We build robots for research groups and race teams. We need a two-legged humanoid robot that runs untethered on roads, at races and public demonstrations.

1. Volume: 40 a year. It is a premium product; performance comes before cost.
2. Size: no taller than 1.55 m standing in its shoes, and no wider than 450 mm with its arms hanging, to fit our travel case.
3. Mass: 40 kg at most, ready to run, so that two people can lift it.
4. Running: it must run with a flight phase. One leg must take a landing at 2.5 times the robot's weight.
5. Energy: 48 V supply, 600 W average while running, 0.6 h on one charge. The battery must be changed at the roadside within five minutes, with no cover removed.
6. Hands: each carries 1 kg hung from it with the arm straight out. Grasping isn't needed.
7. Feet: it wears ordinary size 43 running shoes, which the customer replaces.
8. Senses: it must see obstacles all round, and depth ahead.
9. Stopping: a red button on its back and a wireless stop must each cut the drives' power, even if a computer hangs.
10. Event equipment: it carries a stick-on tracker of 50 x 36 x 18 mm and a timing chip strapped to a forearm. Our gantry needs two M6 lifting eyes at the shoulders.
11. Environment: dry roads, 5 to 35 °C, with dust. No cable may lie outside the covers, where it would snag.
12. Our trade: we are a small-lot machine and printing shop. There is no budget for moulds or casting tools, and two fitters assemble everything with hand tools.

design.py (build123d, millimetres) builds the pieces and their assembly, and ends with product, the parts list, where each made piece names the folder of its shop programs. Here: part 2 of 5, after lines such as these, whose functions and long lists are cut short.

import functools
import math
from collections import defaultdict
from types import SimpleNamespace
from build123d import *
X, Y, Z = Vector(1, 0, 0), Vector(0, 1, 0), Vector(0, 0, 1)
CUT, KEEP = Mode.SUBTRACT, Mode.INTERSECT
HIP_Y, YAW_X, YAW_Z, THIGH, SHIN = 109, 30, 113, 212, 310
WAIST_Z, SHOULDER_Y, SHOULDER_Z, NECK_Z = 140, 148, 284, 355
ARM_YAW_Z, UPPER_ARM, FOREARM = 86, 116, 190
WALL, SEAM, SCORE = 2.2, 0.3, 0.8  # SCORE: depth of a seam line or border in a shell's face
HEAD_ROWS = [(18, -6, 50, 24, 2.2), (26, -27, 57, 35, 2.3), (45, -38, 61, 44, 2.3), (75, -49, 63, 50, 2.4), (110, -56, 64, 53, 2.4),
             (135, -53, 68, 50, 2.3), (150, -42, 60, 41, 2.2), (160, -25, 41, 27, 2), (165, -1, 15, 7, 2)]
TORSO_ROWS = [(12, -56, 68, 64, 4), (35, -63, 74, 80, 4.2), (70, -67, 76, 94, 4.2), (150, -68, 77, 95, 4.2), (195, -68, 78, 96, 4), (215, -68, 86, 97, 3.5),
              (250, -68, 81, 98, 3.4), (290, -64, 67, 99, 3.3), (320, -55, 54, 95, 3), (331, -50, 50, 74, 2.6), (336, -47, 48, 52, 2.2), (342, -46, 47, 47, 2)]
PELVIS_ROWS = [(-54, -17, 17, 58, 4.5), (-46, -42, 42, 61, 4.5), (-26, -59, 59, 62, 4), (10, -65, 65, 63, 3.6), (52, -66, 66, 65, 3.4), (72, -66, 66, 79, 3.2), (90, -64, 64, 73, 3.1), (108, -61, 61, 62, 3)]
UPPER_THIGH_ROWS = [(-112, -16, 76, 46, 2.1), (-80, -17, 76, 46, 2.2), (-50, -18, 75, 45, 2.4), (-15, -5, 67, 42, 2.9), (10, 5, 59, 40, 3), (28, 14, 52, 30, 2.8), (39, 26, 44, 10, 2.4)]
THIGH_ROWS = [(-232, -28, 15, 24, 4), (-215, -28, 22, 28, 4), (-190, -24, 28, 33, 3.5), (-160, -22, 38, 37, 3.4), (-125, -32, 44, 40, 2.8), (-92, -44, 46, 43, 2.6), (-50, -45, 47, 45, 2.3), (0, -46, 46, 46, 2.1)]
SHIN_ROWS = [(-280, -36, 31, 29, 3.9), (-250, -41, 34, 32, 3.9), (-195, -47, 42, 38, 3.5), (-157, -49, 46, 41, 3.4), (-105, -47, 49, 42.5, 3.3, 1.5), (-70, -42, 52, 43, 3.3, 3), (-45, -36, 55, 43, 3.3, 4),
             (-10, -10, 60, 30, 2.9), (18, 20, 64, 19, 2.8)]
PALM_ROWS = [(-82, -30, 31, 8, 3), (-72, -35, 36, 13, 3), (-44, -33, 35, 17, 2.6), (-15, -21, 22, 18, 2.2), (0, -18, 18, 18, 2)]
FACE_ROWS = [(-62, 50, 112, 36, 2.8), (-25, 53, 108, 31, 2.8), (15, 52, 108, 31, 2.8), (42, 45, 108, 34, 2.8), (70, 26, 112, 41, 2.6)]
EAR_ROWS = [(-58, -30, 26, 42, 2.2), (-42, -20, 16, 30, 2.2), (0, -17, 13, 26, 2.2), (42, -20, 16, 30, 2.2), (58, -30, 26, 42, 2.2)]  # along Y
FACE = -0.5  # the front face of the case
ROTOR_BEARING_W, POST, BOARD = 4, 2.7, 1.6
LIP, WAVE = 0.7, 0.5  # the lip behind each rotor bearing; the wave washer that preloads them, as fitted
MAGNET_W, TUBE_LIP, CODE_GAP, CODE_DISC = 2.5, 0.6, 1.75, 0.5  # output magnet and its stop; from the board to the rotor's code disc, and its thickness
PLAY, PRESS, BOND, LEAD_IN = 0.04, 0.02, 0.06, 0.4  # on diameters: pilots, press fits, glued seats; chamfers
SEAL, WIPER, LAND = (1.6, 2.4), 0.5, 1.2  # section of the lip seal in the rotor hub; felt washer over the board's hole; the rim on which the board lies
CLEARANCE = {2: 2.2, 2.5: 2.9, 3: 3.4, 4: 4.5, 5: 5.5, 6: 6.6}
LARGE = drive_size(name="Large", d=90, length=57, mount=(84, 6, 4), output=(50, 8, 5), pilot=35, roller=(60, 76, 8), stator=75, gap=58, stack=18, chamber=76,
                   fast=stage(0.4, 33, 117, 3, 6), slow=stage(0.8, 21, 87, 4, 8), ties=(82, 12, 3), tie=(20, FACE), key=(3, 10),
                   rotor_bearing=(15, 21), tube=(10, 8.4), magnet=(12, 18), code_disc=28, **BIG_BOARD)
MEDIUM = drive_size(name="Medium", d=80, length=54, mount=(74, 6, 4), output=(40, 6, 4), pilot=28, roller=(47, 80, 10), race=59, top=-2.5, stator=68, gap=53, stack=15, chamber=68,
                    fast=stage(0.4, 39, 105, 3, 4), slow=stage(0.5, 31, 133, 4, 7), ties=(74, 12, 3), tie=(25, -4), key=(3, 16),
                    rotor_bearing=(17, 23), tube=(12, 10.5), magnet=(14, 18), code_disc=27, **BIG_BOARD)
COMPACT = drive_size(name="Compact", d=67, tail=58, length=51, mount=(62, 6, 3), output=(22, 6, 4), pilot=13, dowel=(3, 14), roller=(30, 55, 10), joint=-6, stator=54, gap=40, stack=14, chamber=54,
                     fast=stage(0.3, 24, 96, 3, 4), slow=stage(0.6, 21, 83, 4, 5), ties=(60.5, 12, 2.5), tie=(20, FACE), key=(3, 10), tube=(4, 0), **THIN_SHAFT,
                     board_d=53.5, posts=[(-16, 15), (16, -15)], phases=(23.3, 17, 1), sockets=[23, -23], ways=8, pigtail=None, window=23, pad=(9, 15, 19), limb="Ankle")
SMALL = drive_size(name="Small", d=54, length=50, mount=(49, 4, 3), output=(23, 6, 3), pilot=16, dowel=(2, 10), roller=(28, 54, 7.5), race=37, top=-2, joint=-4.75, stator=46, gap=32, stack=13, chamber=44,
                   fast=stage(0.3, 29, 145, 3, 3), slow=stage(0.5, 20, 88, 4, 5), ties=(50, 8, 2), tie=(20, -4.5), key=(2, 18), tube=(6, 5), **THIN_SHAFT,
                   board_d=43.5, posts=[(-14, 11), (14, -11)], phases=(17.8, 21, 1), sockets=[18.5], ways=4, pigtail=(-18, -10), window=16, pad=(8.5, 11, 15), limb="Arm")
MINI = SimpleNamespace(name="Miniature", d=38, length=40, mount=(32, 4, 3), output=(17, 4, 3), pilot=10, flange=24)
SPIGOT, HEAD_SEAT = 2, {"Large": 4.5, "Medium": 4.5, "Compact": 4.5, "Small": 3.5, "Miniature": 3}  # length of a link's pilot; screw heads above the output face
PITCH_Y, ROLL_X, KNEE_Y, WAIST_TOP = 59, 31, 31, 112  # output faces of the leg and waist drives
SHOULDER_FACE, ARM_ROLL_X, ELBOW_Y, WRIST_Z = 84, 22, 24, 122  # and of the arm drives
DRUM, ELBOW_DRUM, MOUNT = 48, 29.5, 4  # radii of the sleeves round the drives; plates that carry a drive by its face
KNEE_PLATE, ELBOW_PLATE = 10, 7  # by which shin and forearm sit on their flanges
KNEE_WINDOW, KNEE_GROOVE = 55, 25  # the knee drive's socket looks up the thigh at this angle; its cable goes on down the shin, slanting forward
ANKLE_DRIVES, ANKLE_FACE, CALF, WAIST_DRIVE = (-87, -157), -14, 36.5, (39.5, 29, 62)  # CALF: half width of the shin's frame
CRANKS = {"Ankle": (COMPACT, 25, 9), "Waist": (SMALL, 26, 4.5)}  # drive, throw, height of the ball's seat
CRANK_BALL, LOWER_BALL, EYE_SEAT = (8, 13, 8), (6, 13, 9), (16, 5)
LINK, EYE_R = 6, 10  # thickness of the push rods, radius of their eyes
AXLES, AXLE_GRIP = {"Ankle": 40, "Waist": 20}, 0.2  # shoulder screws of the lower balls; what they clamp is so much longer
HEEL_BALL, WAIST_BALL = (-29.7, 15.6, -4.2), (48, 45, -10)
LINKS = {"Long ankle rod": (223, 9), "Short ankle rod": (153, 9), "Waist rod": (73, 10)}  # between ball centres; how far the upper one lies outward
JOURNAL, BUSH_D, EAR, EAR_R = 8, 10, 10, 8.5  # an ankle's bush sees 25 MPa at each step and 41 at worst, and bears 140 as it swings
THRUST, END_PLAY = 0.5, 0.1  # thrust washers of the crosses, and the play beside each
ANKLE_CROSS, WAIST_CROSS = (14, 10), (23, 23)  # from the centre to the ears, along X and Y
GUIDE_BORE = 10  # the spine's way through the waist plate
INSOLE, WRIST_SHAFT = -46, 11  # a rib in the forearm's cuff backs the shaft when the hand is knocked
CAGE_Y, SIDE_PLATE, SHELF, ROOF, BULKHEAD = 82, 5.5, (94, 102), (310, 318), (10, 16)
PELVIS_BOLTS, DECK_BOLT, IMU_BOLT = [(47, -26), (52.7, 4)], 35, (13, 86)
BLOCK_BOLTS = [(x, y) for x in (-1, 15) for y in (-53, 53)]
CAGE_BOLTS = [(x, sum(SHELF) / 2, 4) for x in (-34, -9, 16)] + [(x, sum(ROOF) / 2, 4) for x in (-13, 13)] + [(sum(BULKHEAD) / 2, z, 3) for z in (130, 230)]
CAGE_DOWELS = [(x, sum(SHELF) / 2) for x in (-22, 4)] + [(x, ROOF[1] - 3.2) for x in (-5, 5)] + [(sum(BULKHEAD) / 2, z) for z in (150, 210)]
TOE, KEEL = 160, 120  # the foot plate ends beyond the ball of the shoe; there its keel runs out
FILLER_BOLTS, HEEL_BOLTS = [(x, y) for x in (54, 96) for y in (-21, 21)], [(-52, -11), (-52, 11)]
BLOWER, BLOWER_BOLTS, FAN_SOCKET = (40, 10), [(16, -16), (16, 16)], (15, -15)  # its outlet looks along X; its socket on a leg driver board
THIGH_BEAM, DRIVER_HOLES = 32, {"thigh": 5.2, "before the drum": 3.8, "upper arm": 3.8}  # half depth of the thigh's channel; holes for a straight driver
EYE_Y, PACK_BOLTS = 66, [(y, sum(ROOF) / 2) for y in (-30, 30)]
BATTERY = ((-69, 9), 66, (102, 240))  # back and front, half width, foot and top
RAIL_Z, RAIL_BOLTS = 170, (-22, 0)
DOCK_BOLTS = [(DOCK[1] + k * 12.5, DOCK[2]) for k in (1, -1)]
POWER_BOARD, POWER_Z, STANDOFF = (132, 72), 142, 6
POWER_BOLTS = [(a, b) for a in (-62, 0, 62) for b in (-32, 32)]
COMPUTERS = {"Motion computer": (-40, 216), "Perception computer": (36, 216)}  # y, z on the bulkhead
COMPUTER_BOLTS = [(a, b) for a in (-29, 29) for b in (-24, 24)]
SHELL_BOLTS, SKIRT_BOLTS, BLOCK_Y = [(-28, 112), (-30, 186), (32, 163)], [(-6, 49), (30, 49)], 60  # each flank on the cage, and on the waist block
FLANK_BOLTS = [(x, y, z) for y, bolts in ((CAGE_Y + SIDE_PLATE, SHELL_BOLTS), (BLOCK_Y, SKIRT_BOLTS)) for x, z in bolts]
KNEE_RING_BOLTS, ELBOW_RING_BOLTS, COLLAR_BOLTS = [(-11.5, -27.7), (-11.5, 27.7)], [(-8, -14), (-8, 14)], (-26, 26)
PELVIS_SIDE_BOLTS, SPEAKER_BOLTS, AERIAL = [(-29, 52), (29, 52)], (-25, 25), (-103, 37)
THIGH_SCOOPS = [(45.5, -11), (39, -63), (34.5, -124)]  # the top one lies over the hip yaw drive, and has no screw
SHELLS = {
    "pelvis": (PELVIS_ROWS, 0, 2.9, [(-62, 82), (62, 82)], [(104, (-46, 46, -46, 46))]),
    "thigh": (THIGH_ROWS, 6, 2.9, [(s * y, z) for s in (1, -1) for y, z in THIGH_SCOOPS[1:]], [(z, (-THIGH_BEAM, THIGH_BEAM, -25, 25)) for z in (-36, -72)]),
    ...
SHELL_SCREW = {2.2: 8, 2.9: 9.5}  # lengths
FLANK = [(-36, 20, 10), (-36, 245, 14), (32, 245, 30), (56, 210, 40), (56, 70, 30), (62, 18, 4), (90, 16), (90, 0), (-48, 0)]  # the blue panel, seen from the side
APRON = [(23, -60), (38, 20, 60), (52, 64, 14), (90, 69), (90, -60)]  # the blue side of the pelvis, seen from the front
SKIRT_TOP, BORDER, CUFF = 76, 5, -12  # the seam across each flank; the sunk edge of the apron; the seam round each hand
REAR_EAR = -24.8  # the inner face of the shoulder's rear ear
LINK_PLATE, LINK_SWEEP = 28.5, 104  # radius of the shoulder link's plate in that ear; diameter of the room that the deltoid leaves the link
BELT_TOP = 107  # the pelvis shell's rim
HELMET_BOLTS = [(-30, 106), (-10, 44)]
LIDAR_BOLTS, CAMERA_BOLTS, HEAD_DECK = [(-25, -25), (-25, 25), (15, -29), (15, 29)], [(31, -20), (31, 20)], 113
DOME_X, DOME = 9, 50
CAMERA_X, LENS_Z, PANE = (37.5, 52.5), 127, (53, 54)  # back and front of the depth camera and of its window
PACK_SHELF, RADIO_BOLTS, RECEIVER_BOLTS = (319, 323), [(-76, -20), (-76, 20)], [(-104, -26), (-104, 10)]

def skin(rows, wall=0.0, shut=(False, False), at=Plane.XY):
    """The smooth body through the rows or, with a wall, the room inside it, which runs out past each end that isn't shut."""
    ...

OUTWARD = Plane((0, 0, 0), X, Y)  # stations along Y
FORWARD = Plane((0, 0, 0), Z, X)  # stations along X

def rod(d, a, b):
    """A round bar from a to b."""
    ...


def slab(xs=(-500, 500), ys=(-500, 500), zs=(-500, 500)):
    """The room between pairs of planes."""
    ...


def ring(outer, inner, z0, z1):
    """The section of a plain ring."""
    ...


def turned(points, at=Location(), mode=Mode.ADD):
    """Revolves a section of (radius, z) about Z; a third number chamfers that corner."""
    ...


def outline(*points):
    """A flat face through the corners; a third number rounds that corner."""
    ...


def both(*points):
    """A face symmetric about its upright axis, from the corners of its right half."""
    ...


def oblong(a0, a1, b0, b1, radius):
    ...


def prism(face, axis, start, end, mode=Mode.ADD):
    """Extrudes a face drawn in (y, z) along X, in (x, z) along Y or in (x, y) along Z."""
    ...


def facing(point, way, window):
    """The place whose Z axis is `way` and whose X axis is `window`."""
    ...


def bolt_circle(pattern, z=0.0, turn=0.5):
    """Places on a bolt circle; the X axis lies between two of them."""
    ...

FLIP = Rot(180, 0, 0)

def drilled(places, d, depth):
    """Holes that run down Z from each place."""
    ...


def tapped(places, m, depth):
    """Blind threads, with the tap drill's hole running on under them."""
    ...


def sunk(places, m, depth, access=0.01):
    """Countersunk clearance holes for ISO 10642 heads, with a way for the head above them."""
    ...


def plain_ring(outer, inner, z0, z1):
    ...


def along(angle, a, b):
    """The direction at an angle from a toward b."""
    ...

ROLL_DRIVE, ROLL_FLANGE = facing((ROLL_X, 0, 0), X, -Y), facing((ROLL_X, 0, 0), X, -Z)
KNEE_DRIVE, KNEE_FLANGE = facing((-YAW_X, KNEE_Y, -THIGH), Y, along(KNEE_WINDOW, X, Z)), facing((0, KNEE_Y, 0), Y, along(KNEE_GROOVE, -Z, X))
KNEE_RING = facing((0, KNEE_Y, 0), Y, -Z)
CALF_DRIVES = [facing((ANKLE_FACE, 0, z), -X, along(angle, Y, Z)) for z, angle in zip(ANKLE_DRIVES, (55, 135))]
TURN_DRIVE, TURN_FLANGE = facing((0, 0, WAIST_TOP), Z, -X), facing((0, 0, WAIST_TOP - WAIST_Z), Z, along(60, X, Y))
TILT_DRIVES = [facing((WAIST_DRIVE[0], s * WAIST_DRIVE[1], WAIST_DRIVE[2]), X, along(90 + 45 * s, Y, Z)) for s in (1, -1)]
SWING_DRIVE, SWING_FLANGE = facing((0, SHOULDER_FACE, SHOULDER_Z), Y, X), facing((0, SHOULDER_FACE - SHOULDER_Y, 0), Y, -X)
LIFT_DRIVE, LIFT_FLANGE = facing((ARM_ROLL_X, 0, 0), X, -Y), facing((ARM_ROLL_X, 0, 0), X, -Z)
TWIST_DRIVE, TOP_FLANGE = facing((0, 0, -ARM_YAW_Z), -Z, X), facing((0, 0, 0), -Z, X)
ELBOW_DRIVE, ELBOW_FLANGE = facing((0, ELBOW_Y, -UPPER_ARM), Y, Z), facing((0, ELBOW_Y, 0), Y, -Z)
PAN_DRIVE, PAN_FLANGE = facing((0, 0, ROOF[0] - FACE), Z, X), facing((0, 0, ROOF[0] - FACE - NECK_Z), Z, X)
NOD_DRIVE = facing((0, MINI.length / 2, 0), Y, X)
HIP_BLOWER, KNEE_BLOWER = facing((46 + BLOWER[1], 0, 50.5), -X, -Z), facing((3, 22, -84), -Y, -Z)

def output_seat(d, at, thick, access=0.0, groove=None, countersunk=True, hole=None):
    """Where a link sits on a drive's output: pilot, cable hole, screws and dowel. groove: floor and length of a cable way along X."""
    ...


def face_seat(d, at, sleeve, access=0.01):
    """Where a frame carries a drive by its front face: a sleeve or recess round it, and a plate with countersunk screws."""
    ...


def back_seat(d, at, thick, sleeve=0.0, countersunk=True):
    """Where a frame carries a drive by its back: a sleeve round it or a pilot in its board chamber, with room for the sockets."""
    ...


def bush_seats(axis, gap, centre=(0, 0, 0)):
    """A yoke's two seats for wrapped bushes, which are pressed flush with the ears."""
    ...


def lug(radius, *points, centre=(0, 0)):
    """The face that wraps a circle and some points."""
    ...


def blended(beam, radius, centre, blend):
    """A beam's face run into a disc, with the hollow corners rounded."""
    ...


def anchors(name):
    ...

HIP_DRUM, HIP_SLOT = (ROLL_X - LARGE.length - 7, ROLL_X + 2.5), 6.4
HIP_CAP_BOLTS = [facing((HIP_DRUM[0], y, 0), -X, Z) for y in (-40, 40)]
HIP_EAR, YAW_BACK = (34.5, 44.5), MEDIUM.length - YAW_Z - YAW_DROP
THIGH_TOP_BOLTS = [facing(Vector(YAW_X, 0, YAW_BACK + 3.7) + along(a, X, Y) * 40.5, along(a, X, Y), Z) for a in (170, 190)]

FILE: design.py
@functools.cache
def make_left_shin_frame():
    """Knee plate, two sleeves for the ankle drives, and the fork of the ankle."""
    fork, back, front = ANKLE_CROSS[1], ANKLE_FACE - FACE - MOUNT, 28
    edge = [(CALF, -168, 30), (fork + EAR, -225, 60), (fork + EAR, -330)]
    with BuildPart() as part:
        prism(outline((KNEE_Y, -50, 5.2), (KNEE_Y, -40), (CALF, -40), *edge, *((-y, *rest) for y, *rest in edge[::-1]), (-CALF, -50, CALF)), X, back, front)
        side = lug(EAR_R, (22, -196), (22, -90), (front, -66), (front, -40), (back, -40), (back, -192), (-EAR_R, -204), centre=(0, -SHIN))
        prism(side.fillet_2d(10, [v for v in side.vertices() if round(v.Y) in (-90, -204)]), Y, -40, 40, KEEP)
        prism(blended(outline((back, 0), (front, 0), (front, 66), (back, 66)), 34, (0, 0), 20).mirror(Plane.XZ), Y, KNEE_Y, KNEE_Y + KNEE_PLATE)
        prism(oblong(-fork, fork, -340, 35 - SHIN, 6), X, -30, 30, CUT)
        prism(both((20, -197, 6), (14, -226, 40), (14, -268, 6)), X, -3, 30, CUT)
        for drive in CALF_DRIVES:
            face_seat(COMPACT, drive, 45)
        output_seat(LARGE, KNEE_FLANGE, KNEE_PLATE)
        prism(oblong(0, 90, -3.3, 3.3, 3.2).rotate(Axis.Z, KNEE_GROOVE - 90), Y, KNEE_Y + 5, KNEE_Y + KNEE_PLATE, CUT)
        bush_seats(Y, fork, (0, 0, -SHIN))
        drilled([KNEE_RING * Pos(*p, KNEE_PLATE) for p in KNEE_RING_BOLTS] + anchors("shin"), 3, KNEE_PLATE)
    return part.part


def cross(gaps, hole):
    """The block of a universal joint; its journals are hardened dowels, pressed in flush with the ears."""
    x, y = (gap - THRUST - END_PLAY for gap in gaps)
    with BuildPart() as part:
        prism(oblong(-x, x, -y, y, 15 if hole else 2), Z, -7, 7)
        drilled([facing((30, 0, 0), X, Z), facing((0, 30, 0), Y, Z)], JOURNAL - PRESS, 60)
        if hole:
            drilled([Pos(0, 0, 7)], hole, 14)
    return part.part


def make_ankle_cross():
    return cross(ANKLE_CROSS, 0)


def make_waist_cross():
    return cross(WAIST_CROSS, 24)


def make_foot_plate():
    """A keel carries the ankle's two ears and the heel's axle, and runs out under the ball of the foot."""
    gap, top, (x, y, z) = ANKLE_CROSS[0], INSOLE + 6, HEEL_BALL
    heel, seat = x - 7.3, y - LOWER_BALL[2] / 2
    with BuildPart() as part:
        prism(lug(EAR_R, (-EAR_R, INSOLE), (EAR_R, INSOLE)), X, -55, KEEL + 10)
        prism(outline((-55, INSOLE), (-55, top), (heel, top, 6.5), (heel, 10), (-gap, 10), (-gap, -20, 6.5), (gap, -20, 6.5), (gap, 10), (gap + EAR, 10),
                      (gap + EAR, -20, 6.5), (KEEL, top, 20), (KEEL + 10, top), (KEEL + 10, INSOLE)), Y, -20, 20, KEEP)
        prism(outline((-65, -21, 18), (105, -34, 60), (TOE, -28, 20), (TOE, 28, 20), (105, 34, 60), (-65, 21, 18)), Z, INSOLE, top)
        add(rod(10, (x, -seat, z), (x, seat, z)))
        bush_seats(X, gap)
        add(rod(BUSH_D + 1.2, (heel, 0, 0), (-gap - EAR, 0, 0)), mode=CUT)
        drilled([facing((x, 20, z), Y, Z)], LOWER_BALL[0] + 0.01, 40)
        sunk([Pos(a, b, INSOLE) * FLIP for a, b in FILLER_BOLTS + HEEL_BOLTS], 4, 6)
    return part.part


def crank_pin(throw, seat):
    """In one piece with its crank; a screw and washer only keep the ball on it."""
    tip = seat + CRANK_BALL[2] - 0.2
    add(rod(CRANK_BALL[0] - PRESS, (throw, 0, seat), (throw, 0, tip)))
    tapped([Pos(throw, 0, tip)], 4, 5.5)


def make_ankle_crank():
    """The arm reaches over the frame's plate; the hub stays low, as the other crank's rod passes it."""
    d, throw, seat = CRANKS["Ankle"]
    with BuildPart() as part:
        turned(ring(39, 0, 0, 6))
        prism(lug(19.5, (throw, -9), (throw, 9)), Z, MOUNT, 6)
        prism(outline((14.3, -9), (throw + 8, -9, 8), (throw + 8, 9, 8), (14.3, 9)), Z, MOUNT, seat)
        output_seat(d, Location(), 6)
        crank_pin(throw, seat)
    return part.part


def make_waist_crank():
    d, throw, seat = CRANKS["Waist"]
    with BuildPart() as part:
        prism(lug(16, (throw + 6.5, -6), (throw + 6.5, 6)), Z, 0, seat)
        fillet(part.edges().filter_by(Axis.Z).group_by(Axis.X)[-1], 6)
        output_seat(d, Location(), seat)
        crank_pin(throw, seat)
    return part.part


def rod_end_ball(size):
    bore, ball, width = size
    with BuildPart() as part:
        Sphere(ball / 2)
        Cylinder(ball, width, mode=KEEP)
        Hole(bore / 2)
    return part.part


def rod_end_race(size):
    with BuildPart() as part:
        Cylinder(EYE_SEAT[0] / 2, EYE_SEAT[1])
        Sphere(size[1] / 2 + 0.03, mode=CUT)
        drilled([side * Pos(0, 0, EYE_SEAT[1] / 2) for side in (Location(), FLIP)], size[1] + 0.4, 0.5)
    return part.part


def push_rod(name):
    """One piece, with its two eyes square to each other; each race is pressed against a lip."""
    centres, offset = LINKS[name]
    half, seat, top = LINK / 2, (EYE_SEAT[0] - PRESS) / 2, math.sqrt(centres ** 2 - offset ** 2)
    shank = outline((-half, 0), (half, 0), (half, 17, 30), (offset + half, top - 17, 30), (offset + half, top), (offset - half, top), (offset - half, top - 17, 30), (-half, 17, 30))
    with BuildPart() as part:
        prism(blended(shank.mirror(Plane.XZ), EYE_R, (offset, -top), 5.2).mirror(Plane.XZ), X, -half, half)
        prism(blended(both((half, 0), (half, 13)), EYE_R, (0, 0), 5.2), Y, -half, half)
        for eye in (facing((0, 0, 0), Y, X), facing((0, offset, top), X, Y)):
            turned([(0, -half), (seat - 0.5, -half), (seat - 0.5, -EYE_SEAT[1] / 2), (seat, -EYE_SEAT[1] / 2), (seat, half - LEAD_IN), (seat + LEAD_IN, half), (0, half)], eye, CUT)
    return part.part


def make_waist_plate():
    foot, gap, (x, y, z) = WAIST_TOP - WAIST_Z, WAIST_CROSS[0], WAIST_BALL
    seat = y - LOWER_BALL[2] / 2
    half, inner = seat - 2, seat + LOWER_BALL[2] - AXLES["Waist"] - AXLE_GRIP
    with BuildPart() as part:
        add([rod(56, (0, 0, foot), (0, 0, foot + 4.5)), rod(98, (0, 0, foot + 4.5), (0, 0, foot + 10))])
        prism(oblong(0, x + 7.5, -half, half, 1), Z, foot + 4.5, foot + 10)
        for s in (1, -1):
            prism(lug(EAR_R + 1, (-EAR_R - 1, foot + 10), (EAR_R + 1, foot + 10)), X, s * gap, s * (gap + EAR))
            prism(lug(6.5, (x - 6.5, foot + 10), (x + 6.5, foot + 10), centre=(x, z)), Y, s * inner, s * half)
            add(rod(10, (x, s * half, z), (x, s * seat, z)))
        drilled([Pos(-DECK_BOLT, s * DECK_BOLT, foot + 10) for s in (1, -1)], 13, 10)  # turned over each of the deck's screws, they let the waist come off whole
        bush_seats(X, gap)
        drilled([facing((x, 50, z), Y, Z)], LOWER_BALL[0] + 0.01, 100)
        output_seat(MEDIUM, TURN_FLANGE, 10)
    return part.part


def make_spine_guide():
    """Pressed into the waist plate, it keeps the spine's wires on the axis and off the tube, and bends them gently as the waist tilts."""
    seat = (MEDIUM.pilot - 6 + 0.08) / 2
    with BuildPart() as part:
        turned([(GUIDE_BORE / 2, 2), (seat + 2, 2, LEAD_IN), (seat + 2, 0), (seat, 0), (seat, -12, 0.8), (GUIDE_BORE / 2, -12, 1)])
        fillet(part.edges().group_by(Axis.Z)[-1].sort_by(SortBy.RADIUS)[0], 6)
    return part.part


def make_waist_block():
    """Stands on the waist cross and holds the two tilt drives by their backs, so that the cranks lie close to their bearings."""
    gap, back = WAIST_CROSS[1], WAIST_DRIVE[0] - SMALL.length - MOUNT
    with BuildPart() as part:
        prism(both((BLOCK_Y, 31, 14), (BLOCK_Y, SHELF[0])), X, back, WAIST_DRIVE[0] - 1)
        prism(lug(EAR_R, (EAR_R, 31), (-EAR_R, 31)), Y, -gap - EAR, gap + EAR)
        prism(oblong(-gap, gap, -30, 31, 8.5), X, -EAR_R, EAR_R, CUT)
        for drive in TILT_DRIVES:
            back_seat(SMALL, drive, MOUNT, 50)
        prism(oblong(-16, 16, 74, SHELF[0] + 10, 5.2), X, back, back + 11, CUT)  # for the two drives' plugs
        bush_seats(Y, gap)
        drilled([facing((x, s * BLOCK_Y, z), Y * s, X) for x, z in SKIRT_BOLTS for s in (1, -1)], 3, 12)
        tapped([Pos(x, y, SHELF[0]) for x, y in BLOCK_BOLTS], 5, 10)
    return part.part


def cage_taps(wanted):
    drilled([facing((x, s * CAGE_Y, z), Y * s, X) for x, z in CAGE_DOWELS if wanted[0] < z < wanted[1] for s in (1, -1)], 3.05, 5)
    for x, z, m in CAGE_BOLTS:
        if wanted[0] < z < wanted[1]:
            tapped([facing((x, s * CAGE_Y, z), Y * s, X) for s in (1, -1)], m, 8)


def make_torso_shelf():
    with BuildPart() as part:
        prism(outline((-56, -60), (-42, -CAGE_Y), (24, -CAGE_Y), (24, CAGE_Y), (-42, CAGE_Y), (-56, 60)), Z, *SHELF)
        prism(oblong(-46, -14, -52, 52, 10), Z, *SHELF, CUT)
        sunk([Pos(x, y, SHELF[1]) for x, y in BLOCK_BOLTS], 5, 8)
        cage_taps(SHELF)
    return part.part


@functools.cache
def make_left_torso_side():
    outside = CAGE_Y + SIDE_PLATE
    with BuildPart() as part:
        prism(both((40, SHELF[0], 3), (40, 270, 30), (31, 304, 20), (19, ROOF[1] + 2, 4)), Y, CAGE_Y, outside)
        for z0, z1 in ((112, 158), (182, 240)):
            prism(oblong(-22, 4, z0, z1, 8), Y, CAGE_Y, outside, CUT)
        face_seat(SMALL, SWING_DRIVE, 2)
        for x, z, m in CAGE_BOLTS + [(x, RAIL_Z, 3) for x in RAIL_BOLTS]:
            sunk([facing((x, outside, z), Y, X)], m, SIDE_PLATE)
        drilled([facing((x, outside, z), Y, X) for x, z in SHELL_BOLTS], 3, SIDE_PLATE)
        drilled([facing((x, outside, z), Y, X) for x, z in CAGE_DOWELS], 3 - PRESS, SIDE_PLATE)
    return part.part


def make_torso_roof():
    with BuildPart() as part:
        prism(oblong(-21, 21, -CAGE_Y, CAGE_Y, 1), Z, *ROOF)
        prism(outline((-48, -38, 1), (-20, -52), (-20, 52), (-48, 38, 1)), Z, *ROOF)
        prism(oblong(-39, -22, -24, 24, 7), Z, *ROOF, CUT)  # for the neck's cables
        for s in (1, -1):
            add(slab((-9, 9), (s * 30, s * 90), (ROOF[0], ROOF[0] + 1.5)), mode=CUT)  # clears the shoulder drive
        face_seat(MINI, PAN_DRIVE, 1, ROOF[1] - ROOF[0] - MOUNT)
        drilled([Pos(0, s * EYE_Y, ROOF[1]) for s in (1, -1)], 6, 8)
        tapped([facing((-48, y, z), -X, Z) for y, z in PACK_BOLTS], 4, 10)
        tapped([facing((21, y, sum(ROOF) / 2), X, Z) for y in SPEAKER_BOLTS] + anchors("torso"), 3, 8)
        cage_taps(ROOF)
    return part.part


def make_bulkhead():
    """Braces the cage and carries the boards, whose heat it spreads."""
    with BuildPart() as part:
        prism(oblong(-CAGE_Y, CAGE_Y, SHELF[1] + 2, 248, 2), X, *BULKHEAD)
        for s in (1, -1):
            prism(oblong(*sorted((s * 8, s * 56)), 118, 166, 8), X, *BULKHEAD, CUT)
        spots = [(a, POWER_Z + b) for a, b in POWER_BOLTS] + [(y + a, z + b) for y, z in COMPUTERS.values() for a, b in COMPUTER_BOLTS] + DOCK_BOLTS
        drilled([facing((BULKHEAD[1], y, z), X, Z) for y, z in spots], 3, 6)
        cage_taps((110, 250))
    return part.part


def make_shoulder_link():
    """Reaches out of the torso and round behind the shoulder roll drive."""
    back, root = ARM_ROLL_X - SMALL.length, SHOULDER_FACE - SHOULDER_Y
    with BuildPart() as part:
        prism(lug(LINK_PLATE, (-35, 17), (-35, -17)), X, back - 6, back)
        add(slab((back - 6, 18), (-44, -35), (-17, 17)))
        add(rod(33, (0, root, 0), (0, -44, 0)))
        back_seat(SMALL, LIFT_DRIVE, 6)
        drilled([facing((0, -20, 0), Y, X)], 30, -20 - root - 5)
        prism(oblong(-39, -12, -8, 8, 5.5), X, back - 2, 20, CUT)  # for the plug
        output_seat(SMALL, SWING_FLANGE, 5)
        tapped(anchors("shoulder"), 3, 7)
    return part.part


def make_upper_arm_frame():
    back = ELBOW_Y - SMALL.length - 4
    with BuildPart() as part:
        prism(blended(both((19, -1), (19, -42, 12), (7.5, -76, 12), (7.5, -100)), ELBOW_DRUM, (0, -UPPER_ARM), 4.2), Y, -17, 17)
        add(rod(2 * ELBOW_DRUM, (0, back, -UPPER_ARM), (0, 17, -UPPER_ARM)))
        turned(ring(28, 0, 0, 1), TOP_FLANGE)
        prism(both((16, -6, 3.2), (16, -41, 9.2), (3.4, -78.5, 4.4)), Y, -17, 14.5, CUT)
        back_seat(SMALL, ELBOW_DRIVE, 4, 50)
        prism(oblong(-7, 7, -UPPER_ARM, 40 - UPPER_ARM, 3), Y, back, -19, CUT)
        output_seat(SMALL, TOP_FLANGE, 6, countersunk=False)
        drilled([TOP_FLANGE * p * FLIP for p in bolt_circle(SMALL.output, 20)], DRIVER_HOLES["upper arm"], 130)  # the driver passes through the empty drum
        drilled(anchors("upper arm"), 3, 38)
    return part.part


@functools.cache
def make_left_forearm_frame():
    seat = MINI.length - WRIST_Z
    with BuildPart() as part:
        prism(outline((ELBOW_Y + ELBOW_PLATE, -28), (ELBOW_Y + ELBOW_PLATE, -36, 6), (22, -56, 12), (22, seat), (10.5, seat), (10.5, -54, 12), (ELBOW_Y, -32, 12), (ELBOW_Y, -28)), X, -18, 4.5)
        prism(outline((-18, -54), (-8, -64, 7), (-8, seat), (-18, seat)), Y, 0, 40, CUT)
        prism(lug(19, (-18, -28), (4.5, -28)), Y, ELBOW_Y, ELBOW_Y + ELBOW_PLATE)
        add(rod(40, (0, 0, seat), (0, 0, seat + MOUNT)))
        drilled([Pos(0, 0, seat + MOUNT)], 20, MOUNT)
        drilled(bolt_circle(MINI.mount, seat + MOUNT), CLEARANCE[3], MOUNT)
        output_seat(SMALL, ELBOW_FLANGE, ELBOW_PLATE, groove=(3.5, 50))
        drilled([ELBOW_FLANGE * Pos(*p, ELBOW_PLATE) for p in ELBOW_RING_BOLTS], 3, ELBOW_PLATE)
        tapped(anchors("forearm"), 3, 6.5)
    return part.part


def make_wrist_shaft():
    """Z runs from the actuator's flange into the hand."""
    tip = FOREARM - WRIST_Z + 30
    with BuildPart() as part:
        pilot = (MINI.pilot - PLAY) / 2
        turned([(0, -SPIGOT), (pilot, -SPIGOT, LEAD_IN), (pilot, 0), (13, 0, LEAD_IN), (13, 3, LEAD_IN), (WRIST_SHAFT / 2, 3), (WRIST_SHAFT / 2, tip, 0.8), (0, tip)])
        drilled(bolt_circle(MINI.output, 3), CLEARANCE[3], 3)
        drilled([facing((0, 6, tip - 18), Y, X)], 3, 12)
    return part.part


def make_neck_bracket():
    root, back = PAN_FLANGE.position.Z, -MINI.length / 2
    with BuildPart() as part:
        add(rod(25, (0, 0, root), (0, 0, root + 14)))
        prism(both((14, back - MOUNT), (31, -5, 4), (31, 5, 4), (10, 14, 4)), Z, root + 14, root + 19)
        prism(lug(20.5, (-14, root + 23), (-14, root + 19), (14, root + 19), (14, root + 23)), Y, back - MOUNT, back)
        rear = NOD_DRIVE * Pos(0, 0, -MINI.length - MOUNT) * FLIP
        drilled([rear], 18, MOUNT)
        sunk([rear * p for p in bolt_circle(MINI.mount)], 3, MOUNT)
        drilled([Pos(x, 0, root + 19) for x in COLLAR_BOLTS], 3, 5)
        turned(ring(MINI.pilot - PLAY, 0, -SPIGOT, 0), PAN_FLANGE)
        sunk([PAN_FLANGE * p for p in bolt_circle(MINI.output, 19)], 3, 19)
    return part.part


HEAD_FLOOR, HEAD_BOLTS = 40, [(0, -10), (0, 10)]


def make_head_bracket():
    y = MINI.length / 2
    with BuildPart() as part:
        prism(lug(13, (8, HEAD_FLOOR), (-8, HEAD_FLOOR)), Y, y, y + 3)
        add(slab((-8, 8), (-16, y), (HEAD_FLOOR - 6, HEAD_FLOOR)))
        output_seat(MINI, NOD_DRIVE, 3)
        drilled([Pos(a, b, HEAD_FLOOR) for a, b in HEAD_BOLTS], 4, 6)
    return part.part


def mirrored(piece):
    with BuildPart() as part:
        add(mirror(piece, Plane.XZ, mode=Mode.PRIVATE))
    return part.part


# ---------------------------------------------------------------- standard parts
def screw(standard, m, length):
    """Socket screws and tapping screws, drawn plain at the thread's outer diameter."""
    r = m / 2
    head = {"ISO4762": [(r, 0), (0.75 * m + 0.5 - 0.1 * (m < 3), 0), (0.75 * m + 0.5 - 0.1 * (m < 3), m)], "ISO10642": [(r, -0.62 * m), (1.12 * m, 0)],
            "ISO7380": [(r, 0), (0.95 * m, 0), (0.87 * m, 0.22 * m), (0.4 * m, 0.55 * m)], "TAPPING": [(r, 0), (0.95 * m, 0), (0.95 * m, 0.48 * m), (0.64 * m, 0.83 * m)]}[standard]
    tip = [(0.2, -length), (r, 0.8 * m - length)] if standard == "TAPPING" else [(r, -length)]
    with BuildPart() as part:
        turned([(0, -length), *tip, *head, (0, head[-1][1])])
        with BuildSketch(Plane.XY.offset(head[-1][1])):
            RegularPolygon(0.33 * m, 6)
        extrude(amount=-0.35 * m, mode=CUT)
    return part.part


def dowel(d, length):
    with BuildPart() as part:
        turned([(0, 0), (d / 2, 0, d / 12), (d / 2, length, d / 12), (0, length)])
    return part.part


def make_lock_nut():
    with BuildPart() as part:
        with BuildSketch():
            RegularPolygon(4, 6, major_radius=False)
        extrude(amount=4.7)
        turned([(0, 4.7), (3.75, 4.7), (3.2, 6.2), (0, 6.2)])
        Hole(2.5)
    return part.part


def shoulder_screw(length):
    r = (LOWER_BALL[0] - PRESS) / 2
    with BuildPart() as part:
        turned([(0, -length - 9.5), (2.5, -length - 9.5, 0.5), (2.5, -length), (r, -length, 0.3), (r, 0), (5, 0), (5, 4.5, LEAD_IN), (0, 4.5)])
        with BuildSketch(Plane.XY.offset(4.5)):
            RegularPolygon(1.5, 6, major_radius=False)
        extrude(amount=-2.5, mode=CUT)
    return part.part


def make_washer():
    return plain_ring(12, 4.3, 0, 1)


def make_thrust_washer():
    """Bonded to the cross; its bevel leads the cross into the yoke, and it shuts the bush's inner end."""
    with BuildPart() as part:
        turned([(JOURNAL / 2 + 0.1, 0), (7, 0), (7, THRUST, 0.3), (JOURNAL / 2 + 0.1, THRUST)])
    return part.part


def bearing_ring(bore, outside, z0, z1, which):
    race, middle, ridge = (bore + outside) / 4 + (0.03 if which == "outer" else 0), (z0 + z1) / 2, (z1 - z0) / 6
    back = outside / 2 if which == "outer" else bore / 2
    with BuildPart() as part:
        turned([(back, z0, 0.2), (race, z0), (race, middle - ridge), (race + ridge, middle), (race, middle + ridge), (race, z1), (back, z1, 0.2)])
    return part.part


def encoder_magnet(d):
    """The output's ring, the only magnet behind the rear wall: its sensor gets 80 to 100 mT radially and 32 tangentially."""
    return plain_ring(d.magnet[1], d.magnet[0], 0, MAGNET_W)


def code_disc(d):
    """The rotor's angle is read optically, so that neither encoder disturbs the other. The disc stops on the hub's end."""
    bore, collar = (d.rotor_bearing[0] + BOND) / 2, CODE_DISC + 1
    with BuildPart() as part:
        turned([(bore - 0.9, 0), (d.code_disc / 2, 0), (d.code_disc / 2, CODE_DISC), (bore + 1, CODE_DISC), (bore + 1, collar), (bore, collar), (bore, CODE_DISC), (bore - 0.9, CODE_DISC)])
    return part.part


def lip_seal(d):
    """Turns with the rotor hub and runs on the tube, its lip toward the gears' grease."""
    r, (section, width) = d.tube[0] / 2, SEAL
    with BuildPart() as part:
        turned([(r + 0.3, 0), (r + section, 0), (r + section, width, 0.2), (r + 1.1, width), (r + 1.1, 0.8), (r + 0.6, 0.8), (r + 0.4, width), (r + 0.1, width), (r, width - 0.4)])
    return part.part


def dust_washer(d):
    """Stuck to the board by its rim, it wipes the head of the tube."""
    return plain_ring(d.wiper[1], d.wiper[0], 0, WIPER)


def wave_washer(d):
    """Drawn flat at its fitted height; it is 1.2 high when free"""
    return plain_ring(d.rotor_bearing[1] - 0.2, d.rotor_bearing[1] - 2.6, 0, WAVE)


def rotor(d):
    """Frameless rotor: magnets on a steel ring, whose step seats on the hub."""
    r, foot = d.gap / 2, d.iron_foot + 0.3
    with BuildPart() as part:
        turned([(r, foot), (r, d.iron_top), (r - 3, d.iron_top), (r - 3, d.web[1]), (r - 2.5, d.web[1]), (r - 2.5, foot, 0.3)])
    return part.part


def make_journal_bush():
    return plain_ring(BUSH_D, JOURNAL + PLAY, 0, EAR)


def make_long_ankle_rod():
    return push_rod("Long ankle rod")


def make_short_ankle_rod():
    return push_rod("Short ankle rod")


def make_waist_rod():
    return push_rod("Waist rod")


def make_power_board():
    with BuildPart() as part:
        with BuildSketch():
            RectangleRounded(*POWER_BOARD, 3)
            with Locations(*POWER_BOLTS):
                Circle(CLEARANCE[3] / 2, mode=CUT)
        extrude(amount=BOARD)
    return part.part


# ---------------------------------------------------------------- shells
def hollow(rows, shut=(False, False), at=Plane.XY):
    add(skin(rows, at=at))
    add(skin(rows, WALL, shut, at), mode=CUT)


def inside(rows, solids, shut=(False, False), at=Plane.XY):
    """Adds bosses and ribs, trimmed in the middle of the shell's wall."""
    room = skin(rows, WALL / 2, shut, at)
    for solid in solids:
        add((room & solid).solids())


def shell_screws(name):
    _, split, _, screws, _ = SHELLS[name]
    way = 1 if name == "forearm" else -1
    return [facing((split + 2.5 * way, y, z), X * way, Z) for y, z in screws]

def split_shell(name, shut=(False, False), at=Plane.XY, panel=None):
    """Both halves of a shell as one: wall, ribs, and the bosses of its screws."""
    rows, split, d, screws, ribs = SHELLS[name]
    hollow(rows, shut, at)
    if panel:
        prism(outline(*panel), Y, -200, 200, CUT)
    inside(rows, [(slab(zs=(z - 1, z + 1)) - slab((a - SEAM, b + SEAM), (c - SEAM, e + SEAM))).moved(Location(at)) for z, (a, b, c, e) in ribs], shut, at)
    inside(rows, [rod(2 * d + 2.8, (-120, y, z), (120, y, z)) for y, z in screws] + [rod(8.6, (0, 0, 0), (0, 0, 70)).moved(p) for p in anchors(name)], shut, at)
    for size, depth in ((CLEARANCE[3], 70), (6.2, 67)):
        drilled([p * Pos(0, 0, 70) for p in anchors(name)], size, depth)
    places = shell_screws(name)
    drilled([p * Pos(0, 0, 100) for p in places], 2 * d + 0.4, 100)
    drilled(places, d + 0.4, 2.6)
    drilled(places, 0.78 * d, SHELL_SCREW[d] + 1)


def trimmed(whole, *cuts):
    """What the cuts leave of a shell, without the offcuts."""
    with BuildPart() as part:
        add(whole)
        for cut in cuts:
            add(cut, mode=CUT)
        add(part.solids().sort_by(SortBy.VOLUME)[-1], mode=Mode.REPLACE)
    return part.part


def behind(name):
    return slab((-500, SHELLS[name][1]))


def before(name):
    return slab((SHELLS[name][1], 500))


def bar(face, axis, start, end):
    return prism(face, axis, start, end, Mode.PRIVATE).solid()


def pelvis_shell(other_half):
    """The belt has a flat facet on each front corner."""
    with BuildPart() as part:
        split_shell("pelvis", (True, False))
        for s in (1, -1):
            facet = facing((50, s * 56.5, 84), (0.76, s * 0.6, 0.25), (-0.6, s * 0.76, 0))
            inside(PELVIS_ROWS, [slab((-35, 35), (-30, 30), (-1.5, 9)).moved(facet)], (True, False))
            add(slab((-35, 35), (-40, 40), (0, 9)).moved(facet), mode=CUT)
    return trimmed(part.part, other_half, slab(zs=(BELT_TOP, 200)), *(bar(outline(*APRON), X, -99, 99).rotate(Axis.Z, turn) for turn in (0, 180)))


def make_pelvis_front():
    """The apron has a sunk border. A rib round the blower's outlet keeps its air from the inlet; it leaves by slots underneath"""
    half, outlet = BLOWER[0] / 2 + 0.5, HIP_BLOWER.position - Z * BLOWER[0] / 2
    with BuildPart() as part:
        add(pelvis_shell(behind("pelvis")))
        inside(PELVIS_ROWS, [slab((46.5, 99), (-40, 40), (outlet.Z, outlet.Z + 2)) - slab((0, outlet.X + 2.2), (-half, half))], (True, False))
    border = bar(Face(outline(*APRON).outer_wire().offset_2d(BORDER)), X, -99, 99) - skin(PELVIS_ROWS, SCORE, (True, False))
    return trimmed(part.part, border, border.rotate(Axis.Z, 180), *(bar(oblong(x, x + 4, -18, 18, 1.9), Z, -60, -36) for x in (6, 14, 22, 30, 38)))


def louvres(half, *levels):
    """Slots for cooling air in the back of a shell"""
    return [bar(oblong(-half, half, z, z + 3, 1.4), X, -99, -10) for z in levels]


def make_pelvis_back():
    return trimmed(pelvis_shell(before("pelvis")), *louvres(22, 46, 53, 60, 67))


def make_pelvis_side():
    with BuildPart() as part:
        hollow(PELVIS_ROWS, (True, False))
        inside(PELVIS_ROWS, [rod(9, (x, 46, z), (x, 99, z)) for x, z in PELVIS_SIDE_BOLTS], (True, False))
        add(bar(outline(*APRON), X, -99, 99).moved(Pos(0, SEAM, -SEAM)), mode=KEEP)
        add(rod(99, (0, 0, 0), (0, 99, 0)), mode=CUT)
        for d, depth in ((CLEARANCE[3], 60), (6.4, 50)):
            drilled([facing((x, 99, z), Y, X) for x, z in PELVIS_SIDE_BOLTS], d, depth)
    return part.part


DRUM_COVER_BOLTS = [ROLL_DRIVE * p for p in bolt_circle(LARGE.mount, 2.5)[2:4]]


def make_hip_drum_cover():
    """The outer half of the blue drum, with its three vent slots above and below."""
    back = HIP_DRUM[0] + 7 + SEAM - ROLL_X
    with BuildPart() as part:
        turned([(36, FACE), (36, 2.5), (DRUM, 2.5, 0.8), (DRUM, back), (45.3, back), (45.3, FACE)], ROLL_DRIVE)
        add(slab(ys=(SEAM, 99)), mode=KEEP)
        for x in (-11, 4, 19):
            prism(oblong(x - 2.5, x + 2.5, 4, 22, 2.4), Z, -60, 60, CUT)
        sunk(DRUM_COVER_BOLTS, 4, 3)
    return part.part


def make_hip_cap():
    """The silver back of the hip drum, with two notches in its band; its skirt laps the link's rear plate."""
    with BuildPart() as part:
        turned([(0, 14), (DRUM + 1.8, 14, 6.5), (DRUM + 1.8, -7, 0.6), (DRUM + SEAM, -7), (DRUM + SEAM, 0), (0, 0)], facing((HIP_DRUM[0], 0, 0), -X, Z))
        add([bar(oblong(HIP_DRUM[0] - 3, HIP_DRUM[0] + 5, -1.8, 1.8, 1.7), Y, DRUM + 1.2, 60).rotate(Axis.X, angle) for angle in (35, -35)], mode=CUT)
        add([slab(ys=(-60, -45)), slab((HIP_DRUM[0], 0), (-60, -17))], mode=CUT)
        turned([(0, 11.8), (35, 11.8, 3), (35, 0), (0, 0)], facing((HIP_DRUM[0], 0, 0), -X, Z), CUT)
        drilled([p * Pos(0, 0, 20) for p in HIP_CAP_BOLTS], CLEARANCE[3], 20)
        drilled([p * Pos(0, 0, 20) for p in HIP_CAP_BOLTS], 6.4, 16)
    return part.part


HATCH = (-30, 30, -44, 33, 29.9)  # the oval over the hip roll flange's screws


@functools.cache
def make_left_thigh_top():
    """Sleeve round the top of the hip yaw drive, rising in front of the hip drum; open on the inside, where it passes the pelvis."""
    with BuildPart() as part:
        hollow(UPPER_THIGH_ROWS, (False, True))
        inside(UPPER_THIGH_ROWS, [rod(8, (0, 0, 0), (0, 0, 20)).moved(p) for p in THIGH_TOP_BOLTS], (False, True))
        prism(oblong(-60, HIP_DRUM[1] + 1, -DRUM - 1.5, 70, 6), Y, -60, 60, CUT)
        prism(outline((-60, -8), (-39, -8), (-27.5, -33, 20), (-27.5, -89, 14), (-60, -89)), X, -30, 99, CUT)
        prism(oblong(-30, 30, -78, 0, 4), Y, -60, -18, CUT)
        prism(oblong(*HATCH), X, 46, 99, CUT)
        drilled([p * Pos(0, 0, 20) for p in THIGH_TOP_BOLTS], CLEARANCE[3], 20)
        drilled([p * Pos(0, 0, 20) for p in THIGH_TOP_BOLTS], 6.2, 17)
    return part.part


def make_thigh_hatch():
    with BuildPart() as part:
        hollow(UPPER_THIGH_ROWS, (False, True))
        inside(UPPER_THIGH_ROWS, [slab((HIP_EAR[1], 99), (s * 16, s * 27), (-3.5, 3.5)) for s in (1, -1)] + [slab((HIP_EAR[1], 99), (-3.5, 3.5), (16, 24))], (False, True))
        prism(oblong(*(v - math.copysign(SEAM, v) for v in HATCH)), X, HIP_EAR[1], 99, KEEP)
        add(slab((0, 46 + SEAM)) - rod(56, (0, 0, 0), (60, 0, 0)), mode=CUT)
    return trimmed(part.part)


KNEE_TOP = DRUM + 0.7 - THIGH  # below this the thigh's front shell reaches back to the knee drum
KNEE_TONGUE = [(13, -227, 12), (24, -211, 30), (29, -200)]  # its lower end, seen from the front


@functools.cache
def thigh_shell():
    """Three scoops on each side run out toward the back."""
    split = SHELLS["thigh"][1]
    with BuildPart() as part:
        split_shell("thigh")
        for s in (1, -1):
            for y, z in THIGH_SCOOPS:
                inside(THIGH_ROWS, [bar(oblong(*sorted((s * (y - 4.6), s * 60)), z - 4.6, z + 4.6, 4.5), X, -40, split - 0.6)])
                prism(oblong(*sorted((s * (y - 3.2), s * 60)), z - 3.2, z + 3.2, 3.1), X, -50, split - 2.5, CUT)
        drilled(shell_screws("thigh"), CLEARANCE[3], 2.5)
        add(rod(2 * DRUM + 1, (-YAW_X, -60, -THIGH), (-YAW_X, 60, -THIGH)), mode=CUT)
    return part.part


def make_thigh_front():
    """It ends before the knee drum in a round tongue with a blunt edge."""
    offcut = slab((0, 99), zs=(-300, KNEE_TONGUE[-1][1])) - bar(both(*KNEE_TONGUE), X, 0, 99)
    return trimmed(thigh_shell(), behind("thigh") - slab((-14, 99), zs=(-300, KNEE_TOP)), offcut)


def make_thigh_back():
    return trimmed(thigh_shell(), before("thigh"), slab(zs=(-300, KNEE_TOP)), *louvres(14, -94, -101, -108, -140, -147, -154))


def inner_cap(d, radius, height, ring_thick, ridge):
    """Closes a drive's board chamber; two hooks snap behind the frame's ring, and let go when it is levered. Z points away from the drive."""
    bore = d.chamber / 2 - (1.1 if d is SMALL else 2)
    back = bore - (1.7 if d is SMALL else 2.6)
    with BuildPart() as part:
        turned(ring(2 * radius, 0, 0, height))
        fillet(part.edges().sort_by(Axis.Z)[-1], 0.6 * height)
        if ridge:
            turned(ring(2 * radius - 20, 2 * radius - 23, height - 0.6, height), mode=CUT)
            prism(oblong(-4, radius - 0.5, -7, 7, 6.9), Z, 2, height + 2.5)
            fillet(part.edges().group_by(Axis.Z)[-1], 2)
        turned([(0, 0), (bore + 3, 0), (bore + 3, height - 1.8, 2.5), (0, height - 1.8)], mode=CUT)
        hook = Face(Wire.make_polygon([(r, 0, z) for r, z in ((back, height - 1), (bore - 0.1, height - 1), (bore - 0.1, -ring_thick - 0.05), (bore + 0.7, -ring_thick - 0.5),
                                                              (bore + 0.7, -ring_thick - 1), (bore - 0.3, -ring_thick - 3), (back, -ring_thick - 3))]))
        for angle in (78, 258):
            revolve(hook.rotate(Axis.Z, angle), Axis.Z, 24)
    return part.part


def make_inner_knee_cap():
    return inner_cap(LARGE, DRUM - 0.5, 13, 7, True)


def make_inner_elbow_cap():
    return inner_cap(SMALL, ELBOW_DRUM, 6, 4, False)


KNEE_DISC, ELBOW_DISC = (76, 18), (40, 16)  # the blue discs: diameter, height above the flange


def joint_ring(d, radius, disc, plate, neck, bolts):
    """The silver ring over a joint's output plate, drawn on the flange; X points down the limb."""
    face, top = disc[0] / 2 + SEAM, disc[1]
    with BuildPart() as part:
        turned([(d.d / 2 + 0.7, -5), (radius, -5), (radius, plate + 1), (face + 4.5, top, 1.2), (face, top), (face, top - 1.5), (face - 2, top - 1.5), (face - 2, plate + 3), (0, plate + 3),
                (0, plate), (d.d / 2 - 1, plate), (d.d / 2 + 0.7, plate - 2)])
        add([slab((0, 99), (-neck, neck), (-9, plate + 0.1)), slab((-4, 99), (-4, 4), (0, plate + 0.8))], mode=CUT)
        drilled([Pos(*p, top) for p in bolts], CLEARANCE[3], top)
        drilled([Pos(*p, top) for p in bolts], 6.2, top - plate - 3)
    return part.part


def make_knee_ring():
    return joint_ring(LARGE, DRUM - 0.5, KNEE_DISC, KNEE_PLATE, 29, KNEE_RING_BOLTS)


def make_elbow_ring():
    return joint_ring(SMALL, ELBOW_DRUM, ELBOW_DISC, ELBOW_PLATE, 19, ELBOW_RING_BOLTS)


def joint_disc(size):
    with BuildPart() as part:
        turned([(0, 0), (size / 2, 0), (size / 2, 2, 0.5), (0, 2)])
    return part.part


def make_knee_disc():
    return joint_disc(KNEE_DISC[0])


def make_elbow_disc():
    return joint_disc(ELBOW_DISC[0])


@functools.cache
def shin_shell():
    """Its front rises as a guard before the knee; at the back it ends early, above the heel's rods."""
    with BuildPart() as part:
        split_shell("shin")
        add(rod(2 * DRUM + 2, (0, -60, 0), (0, 60, 0)), mode=CUT)
        prism(outline((36, -33), (52, -15, 30), (61, 20), (-60, 20), (-60, -44), (-25, -42)), Y, -60, 60, CUT)
        prism(outline((-40, -258), (-22, -262, 10), (-14, -285), (-40, -285)), Y, -60, 60, CUT)
    return part.part


@functools.cache
def make_left_shin_front():
    """With a short groove on its inner side, and a seam on each side above the ankle."""
    groove = bar(outline((28, -60, 1), (30.5, -60, 1), (26.5, -105, 1), (24, -105, 1)), Y, -60, -20)
    seams = [bar(oblong(14, 15.2, -290, -212, 0.5), Y, *span) for span in ((-60, -15), (15, 60))]
    return trimmed(shin_shell(), behind("shin"), *(line - skin(SHIN_ROWS, SCORE) for line in (groove, *seams)))


@functools.cache
def make_left_shin_back():
    """A seam runs round the top of the calf."""
    seam = bar(outline((-60, -48), (-9, -48, 8), (-6, -60), (-7.2, -60), (-10, -49.2, 6.8), (-60, -49.2)), Y, -60, 60) - skin(SHIN_ROWS, SCORE)
    return trimmed(shin_shell(), before("shin"), seam)


CHEST_STRIP = (-3, 3, 250, 336, 2.9)


@functools.cache
def torso_shell():
    with BuildPart() as part:
        split_shell("torso", panel=FLANK)
        inside(TORSO_ROWS, [slab((a * 40, a * 99), (b * 76, b * 86), (263, 265)) for a in (1, -1) for b in (1, -1)])
        for s in (1, -1):
            turned([(0, 84), (39.5, 84), (39.5, 91), (44, 100), (0, 100)], facing((0, 0, SHOULDER_Z), Y * s, X), CUT)
        drilled([Pos(0, s * EYE_Y, 350) for s in (1, -1)], 15, 30)
        drilled([Pos(0, 0, 350)], 88, 20)
    return part.part


def make_torso_front():
    """With the upright strip's recess, and the curved slot and two slits through which the fan and the speaker breathe."""
    smile = Face(Wire([Edge.make_three_point_arc((-72, 212), (0, 195), (72, 212)), Edge.make_line((72, 212), (72, 214)), Edge.make_three_point_arc((72, 214), (0, 204), (-72, 214)),
                       Edge.make_line((-72, 214), (-72, 212))]))
    slits = [outline((s * 38, 214), (s * 64, 220), (s * 64, 222), (s * 38, 216)) for s in (1, -1)]
    return trimmed(torso_shell(), behind("torso"), bar(oblong(*CHEST_STRIP), X, 30, 99) - skin(TORSO_ROWS, WALL / 2), *(bar(face, X, 60, 99) for face in (smile, *slits)))


def make_torso_back():
    _, half, (foot, top) = BATTERY
    openings = [oblong(-half - 0.5, half + 0.5, foot - 0.5, top + 0.5, 0.6), oblong(-80.5, 80.5, RAIL_Z - 7, RAIL_Z + 7, 1), oblong(-38.5, 38.5, ROOF[0] - 1.5, PACK_SHELF[0] + 0.5, 0.6),
                oblong(-17, 17, 293, 314, 4), *(oblong(-40, 40, z, z + 4, 1.9) for z in (52, 62, 72))]  # vents
    return trimmed(torso_shell(), before("torso"), *(bar(face, X, -99, -38) for face in openings))


@functools.cache
def make_left_flank():
    """A seam sets the skirt off from the panel above it."""
    with BuildPart() as part:
        hollow(TORSO_ROWS)
        inside(TORSO_ROWS, [rod(10, (x, y, z), (x, 120, z)) for x, y, z in FLANK_BOLTS])
        prism(Face(outline(*FLANK).outer_wire().offset_2d(-SEAM)), Y, 0.5, 120, KEEP)
        add(rod(89, (0, 60, SHOULDER_Z), (0, 120, SHOULDER_Z)), mode=CUT)
        for d, depth in ((CLEARANCE[3], 40), (6.2, 37)):
            drilled([facing((x, y + 40, z), Y, X) for x, y, z in FLANK_BOLTS], d, depth)
    return trimmed(part.part, slab((-60, 80), (40, 120), (SKIRT_TOP - 0.6, SKIRT_TOP + 0.6)) - skin(TORSO_ROWS, SCORE))


def make_chest_strip():
    with BuildPart() as part:
        add(skin(TORSO_ROWS))
        prism(Face(oblong(*CHEST_STRIP).outer_wire().offset_2d(-SEAM)), X, 30, 99, KEEP)
        add(skin(TORSO_ROWS, WALL / 2), mode=CUT)
    return part.part


@functools.cache
def shoulder_shell():
    """A root that turns in the torso, and two ears between which the arm swings; the rear one covers the roll drive's plug."""
    with BuildPart() as part:
        split_shell("shoulder", (False, True), OUTWARD)
        add(bar(lug(32, (-42, -60), (60, -60), (60, 60), (14, 60)), X, -28.5, 33.6) - slab((-30, REAR_EAR), (-12, 99)), mode=CUT)
        turned([(0, 0), (LINK_PLATE + 0.4, 0), (LINK_PLATE + 0.4, 34.4, 0.3), (0, 34.4)], facing((0, 0, 0), -X, -Y), CUT)
    return part.part


@functools.cache
def make_left_shoulder_front():
    return trimmed(shoulder_shell(), behind("shoulder"))


@functools.cache
def make_left_shoulder_back():
    return trimmed(shoulder_shell(), before("shoulder"))


@functools.cache
def deltoid_shell():
    with BuildPart() as part:
        split_shell("deltoid", (False, True))
        add([rod(LINK_SWEEP, (-50, 0, 0), (-27.7, 0, 0)), rod(SMALL.d + 1.4, (-50, 0, 0), (ARM_ROLL_X, 0, 0)), rod(32, (0, 0, 0), (50, 0, 0))], mode=CUT)
    return part.part


def make_deltoid_front():
    return trimmed(deltoid_shell(), behind("deltoid"))


def make_deltoid_back():
    """The notch in which the shoulder link swings has blunt sides"""
    notch = bar(both((13, -55), (13.5, -45), (17.5, -31)), X, -50, REAR_EAR) & rod(LINK_SWEEP, (-50, 0, 0), (0, 0, 0))
    return trimmed(deltoid_shell(), before("deltoid"), *louvres(11, -58, -63, -68), rod(75, (-50, 0, 0), (REAR_EAR + 0.8, 0, 0)), notch)


@functools.cache
def upper_arm_shell():
    with BuildPart() as part:
        split_shell("upper arm")
        add(rod(2 * ELBOW_DRUM + 1.4, (0, -60, -UPPER_ARM), (0, 60, -UPPER_ARM)), mode=CUT)
    return part.part


def make_upper_arm_front():
    """Hollowed inside for the lead to the elbow"""
    return trimmed(upper_arm_shell(), behind("upper arm"), *(rod(6, (0, s * 20.7, -92), (0, s * 20.7, -75)) for s in (1, -1)))


def make_upper_arm_back():
    return trimmed(upper_arm_shell(), before("upper arm"), *louvres(11, 4, -62, -68, -74))


@functools.cache
def forearm_shell():
    with BuildPart() as part:
        split_shell("forearm")
        add([rod(2 * ELBOW_DRUM + 1.4, (0, -60, 0), (0, 60, 0)), slab((-19, 7), (20, ELBOW_Y + ELBOW_PLATE + SEAM), (-33, 0))], mode=CUT)
    return part.part


@functools.cache
def make_left_forearm_front():
    return trimmed(forearm_shell(), behind("forearm"))


@functools.cache
def make_left_forearm_back():
    return trimmed(forearm_shell(), before("forearm"))


FINGERS = [(26.4, 1), (8.8, 1.06), (-8.8, 1), (-26.4, 0.85)]  # place across the hand, length
PHALANGES = [(34, 42), (21, 105), (15, 155)]  # length, curl
THUMB = [(18, -4, -26), (42, -12, -54), (46, -20, -84)]
HAND_BOLT = facing((0, -9, -12), -Y, X)


def digit(joints, d):
    for k, (a, b) in enumerate(zip(joints, joints[1:])):
        add(rod(d - k, a, b))
        add(Solid.make_sphere((d - k) / 2 + 0.4).moved(Pos(b) * Rot(0, 90, 0)))


@functools.cache
def make_left_hand():
    with BuildPart() as part:
        add(skin(PALM_ROWS))
        add((slab((-40, 40), (-40, 40), (CUFF - 0.6, CUFF + 0.6)) - skin(PALM_ROWS, SCORE)).solids(), mode=CUT)
        for x, size in FINGERS:
            joints = [Vector(x, 1, -71)]
            for length, curl in PHALANGES:
                joints.append(joints[-1] + along(curl, -Z, -Y) * length * size)
            digit(joints, 16)
        digit(THUMB, 18)
        drilled([Pos(0, 0, 0)], WRIST_SHAFT + 0.3, 31)
        drilled([HAND_BOLT], CLEARANCE[3], 16)
        drilled([HAND_BOLT * Pos(0, 0, 15)], 6.2, 15)
    return part.part


def make_collar():
    """A ball at the top, on which the head nods."""
    foot = PAN_FLANGE.position.Z + 19
    with BuildPart() as part:
        with BuildSketch(Plane.XZ):
            Circle(43)
            Rectangle(86, -foot, align=(Align.CENTER, Align.MAX))
            Circle(41, mode=CUT)
            Rectangle(82, 60, align=(Align.CENTER, Align.MAX), mode=CUT)
            with Locations((0, foot)):
                Rectangle(50, 22 - foot, align=Align.MIN, mode=KEEP)
        revolve()
        for x in COLLAR_BOLTS:
            add(slab((x * 0.8, x * 1.6), (-6, 6), (foot, foot + 3)))
        drilled([Pos(x, 0, foot + 3) for x in COLLAR_BOLTS], CLEARANCE[3], 3)
    return part.part


FACE_OPENING = [(0, 21), (26, 24, 22), (42, 62, 60), (46, 137, 20), (0, 140)]
CHEEK = [(58, 17), (51.5, 17), (51.5, 22), (45.5, 28, 10), (44, 43, 30), (39, 62, 30), (40.5, 85, 60), (40, 123, 10), (48, 132, 20), (58, 136)]  # the opening's blunt edge, seen from the side
EAR_Z = 84
EAR_RIM_ROWS, EAR_RIM_Z = [(y, -24, 23, 29.5, 2.3) for y in (40, 60)], 95  # the oval that blunts the top of the helmet's ear opening
EAR_NOTCH = [(3, 29, 2), (6.5, 39, 10), (14, 52)]  # where each ear opening rises through the head frame's deck


@functools.cache
def make_left_helmet():
    with BuildPart() as part:
        hollow(HEAD_ROWS, (False, True))
        inside(HEAD_ROWS, [rod(8, (x, 35, z), (x, 70, z)) for x, z in HELMET_BOLTS], (False, True))
        prism(both(*FACE_OPENING), X, 30, 99, CUT)
        prism(outline(*CHEEK), Y, -60, 60, CUT)
        prism(both((20, 40, 18), (33, 122, 14)), X, -99, -25, CUT)
        add(skin(EAR_ROWS, -3, at=OUTWARD).moved(Pos(0, 0, EAR_Z)), mode=CUT)
        add(skin(EAR_RIM_ROWS, at=OUTWARD).moved(Pos(0, 0, EAR_RIM_Z)), mode=CUT)
        Sphere(44.5, mode=CUT)
        add(slab(ys=(SEAM / 2, 99)), mode=KEEP)
        for d, depth in ((2.6, 35), (4.8, 33)):
            drilled([facing((x, 70, z), Y, X) for x, z in HELMET_BOLTS], d, depth)
    return trimmed(part.part)


HEAD_DUCT = [(27, 37, 115), (27, 35, 58), (-2, 27.5, 31)]


def make_head_frame():
    """The blue core of the head, open from front to back and from ear to ear."""
    with BuildPart() as part:
        add(skin(HEAD_ROWS, WALL + SEAM, (True, True)))
        add(slab(zs=(HEAD_DECK, 200)), mode=CUT)
        add(skin(FACE_ROWS, at=FORWARD), mode=CUT)
        add(skin(EAR_ROWS, at=OUTWARD).moved(Pos(0, 0, EAR_Z)), mode=CUT)
        for turn in (0, 180):
            prism(both(*EAR_NOTCH).moved(Pos(sum(EAR_ROWS[0][1:3]) / 2, 0) * Rot(0, 0, turn)), Z, HEAD_DECK - 4, HEAD_DECK + 1, CUT)
        Sphere(44.5, mode=CUT)
        add(slab((-8, 8), (-16, 16), (HEAD_FLOOR, 46)))
        add(slab((-10, 10), (16, 24), (20, HEAD_FLOOR + SEAM)), mode=CUT)
        sunk([Pos(a, b, HEAD_FLOOR + 8) for a, b in HEAD_BOLTS], 4, 8, 12)
        drilled([Pos(DOME_X, 0, HEAD_DECK)], DOME + 1, 12)
        drilled([Pos(x, y, HEAD_DECK) for x, y in LIDAR_BOLTS + CAMERA_BOLTS], 1.7, 6)
        for s in (1, -1):
            drilled([facing((x, s * 70, z), Y * s, X) for x, z in HELMET_BOLTS], 8.5, 35)
            drilled([facing((x, s * 35, z), Y * s, X) for x, z in HELMET_BOLTS], 1.7, 5)
        for a, b in zip(HEAD_DUCT, HEAD_DUCT[1:]):
            add(rod(5.5, Vector(a) + (Vector(a) - Vector(b)).normalized() * 1.5, b), mode=CUT)
    return trimmed(part.part)


BROW_STRIP = (-20, 20, HEAD_DECK + 2.5, HEAD_DECK + 6.5, 1.9)


def eye_slit(margin):
    """The opening before the three lenses, and so much more all round; it leaves the stereo pair 86 by 58 degrees."""
    return oblong(-26.5 - margin, 26.5 + margin, LENS_Z - 6.5 - margin, LENS_Z + 6.5 + margin, 3 + margin)


def make_visor():
    """Its foot is bonded on the head frame's deck. The camera looks through a slit, with a flat pane in a rebate behind it"""
    with BuildPart() as part:
        add(skin(HEAD_ROWS, WALL + SEAM, (True, True)))
        add(slab((34, 99), zs=(HEAD_DECK, 143)), mode=KEEP)
        add((skin(HEAD_ROWS, 2 * WALL, (True, True)) - slab((PANE[0], 99), zs=(0, HEAD_DECK + 2)) - bar(eye_slit(3), X, PANE[0], 99)).solid(), mode=CUT)
        add((bar(oblong(*BROW_STRIP), X, 40, 99) - skin(HEAD_ROWS, 1.5 * WALL, (True, True))).solid(), mode=CUT)
        prism(eye_slit(0), X, PANE[0], 99, CUT)
        prism(eye_slit(1.5), X, PANE[0] - 3, PANE[1], CUT)
    return part.part


def make_camera_window():
    with BuildPart() as part:
        prism(eye_slit(1.3), X, *PANE)
    return part.part
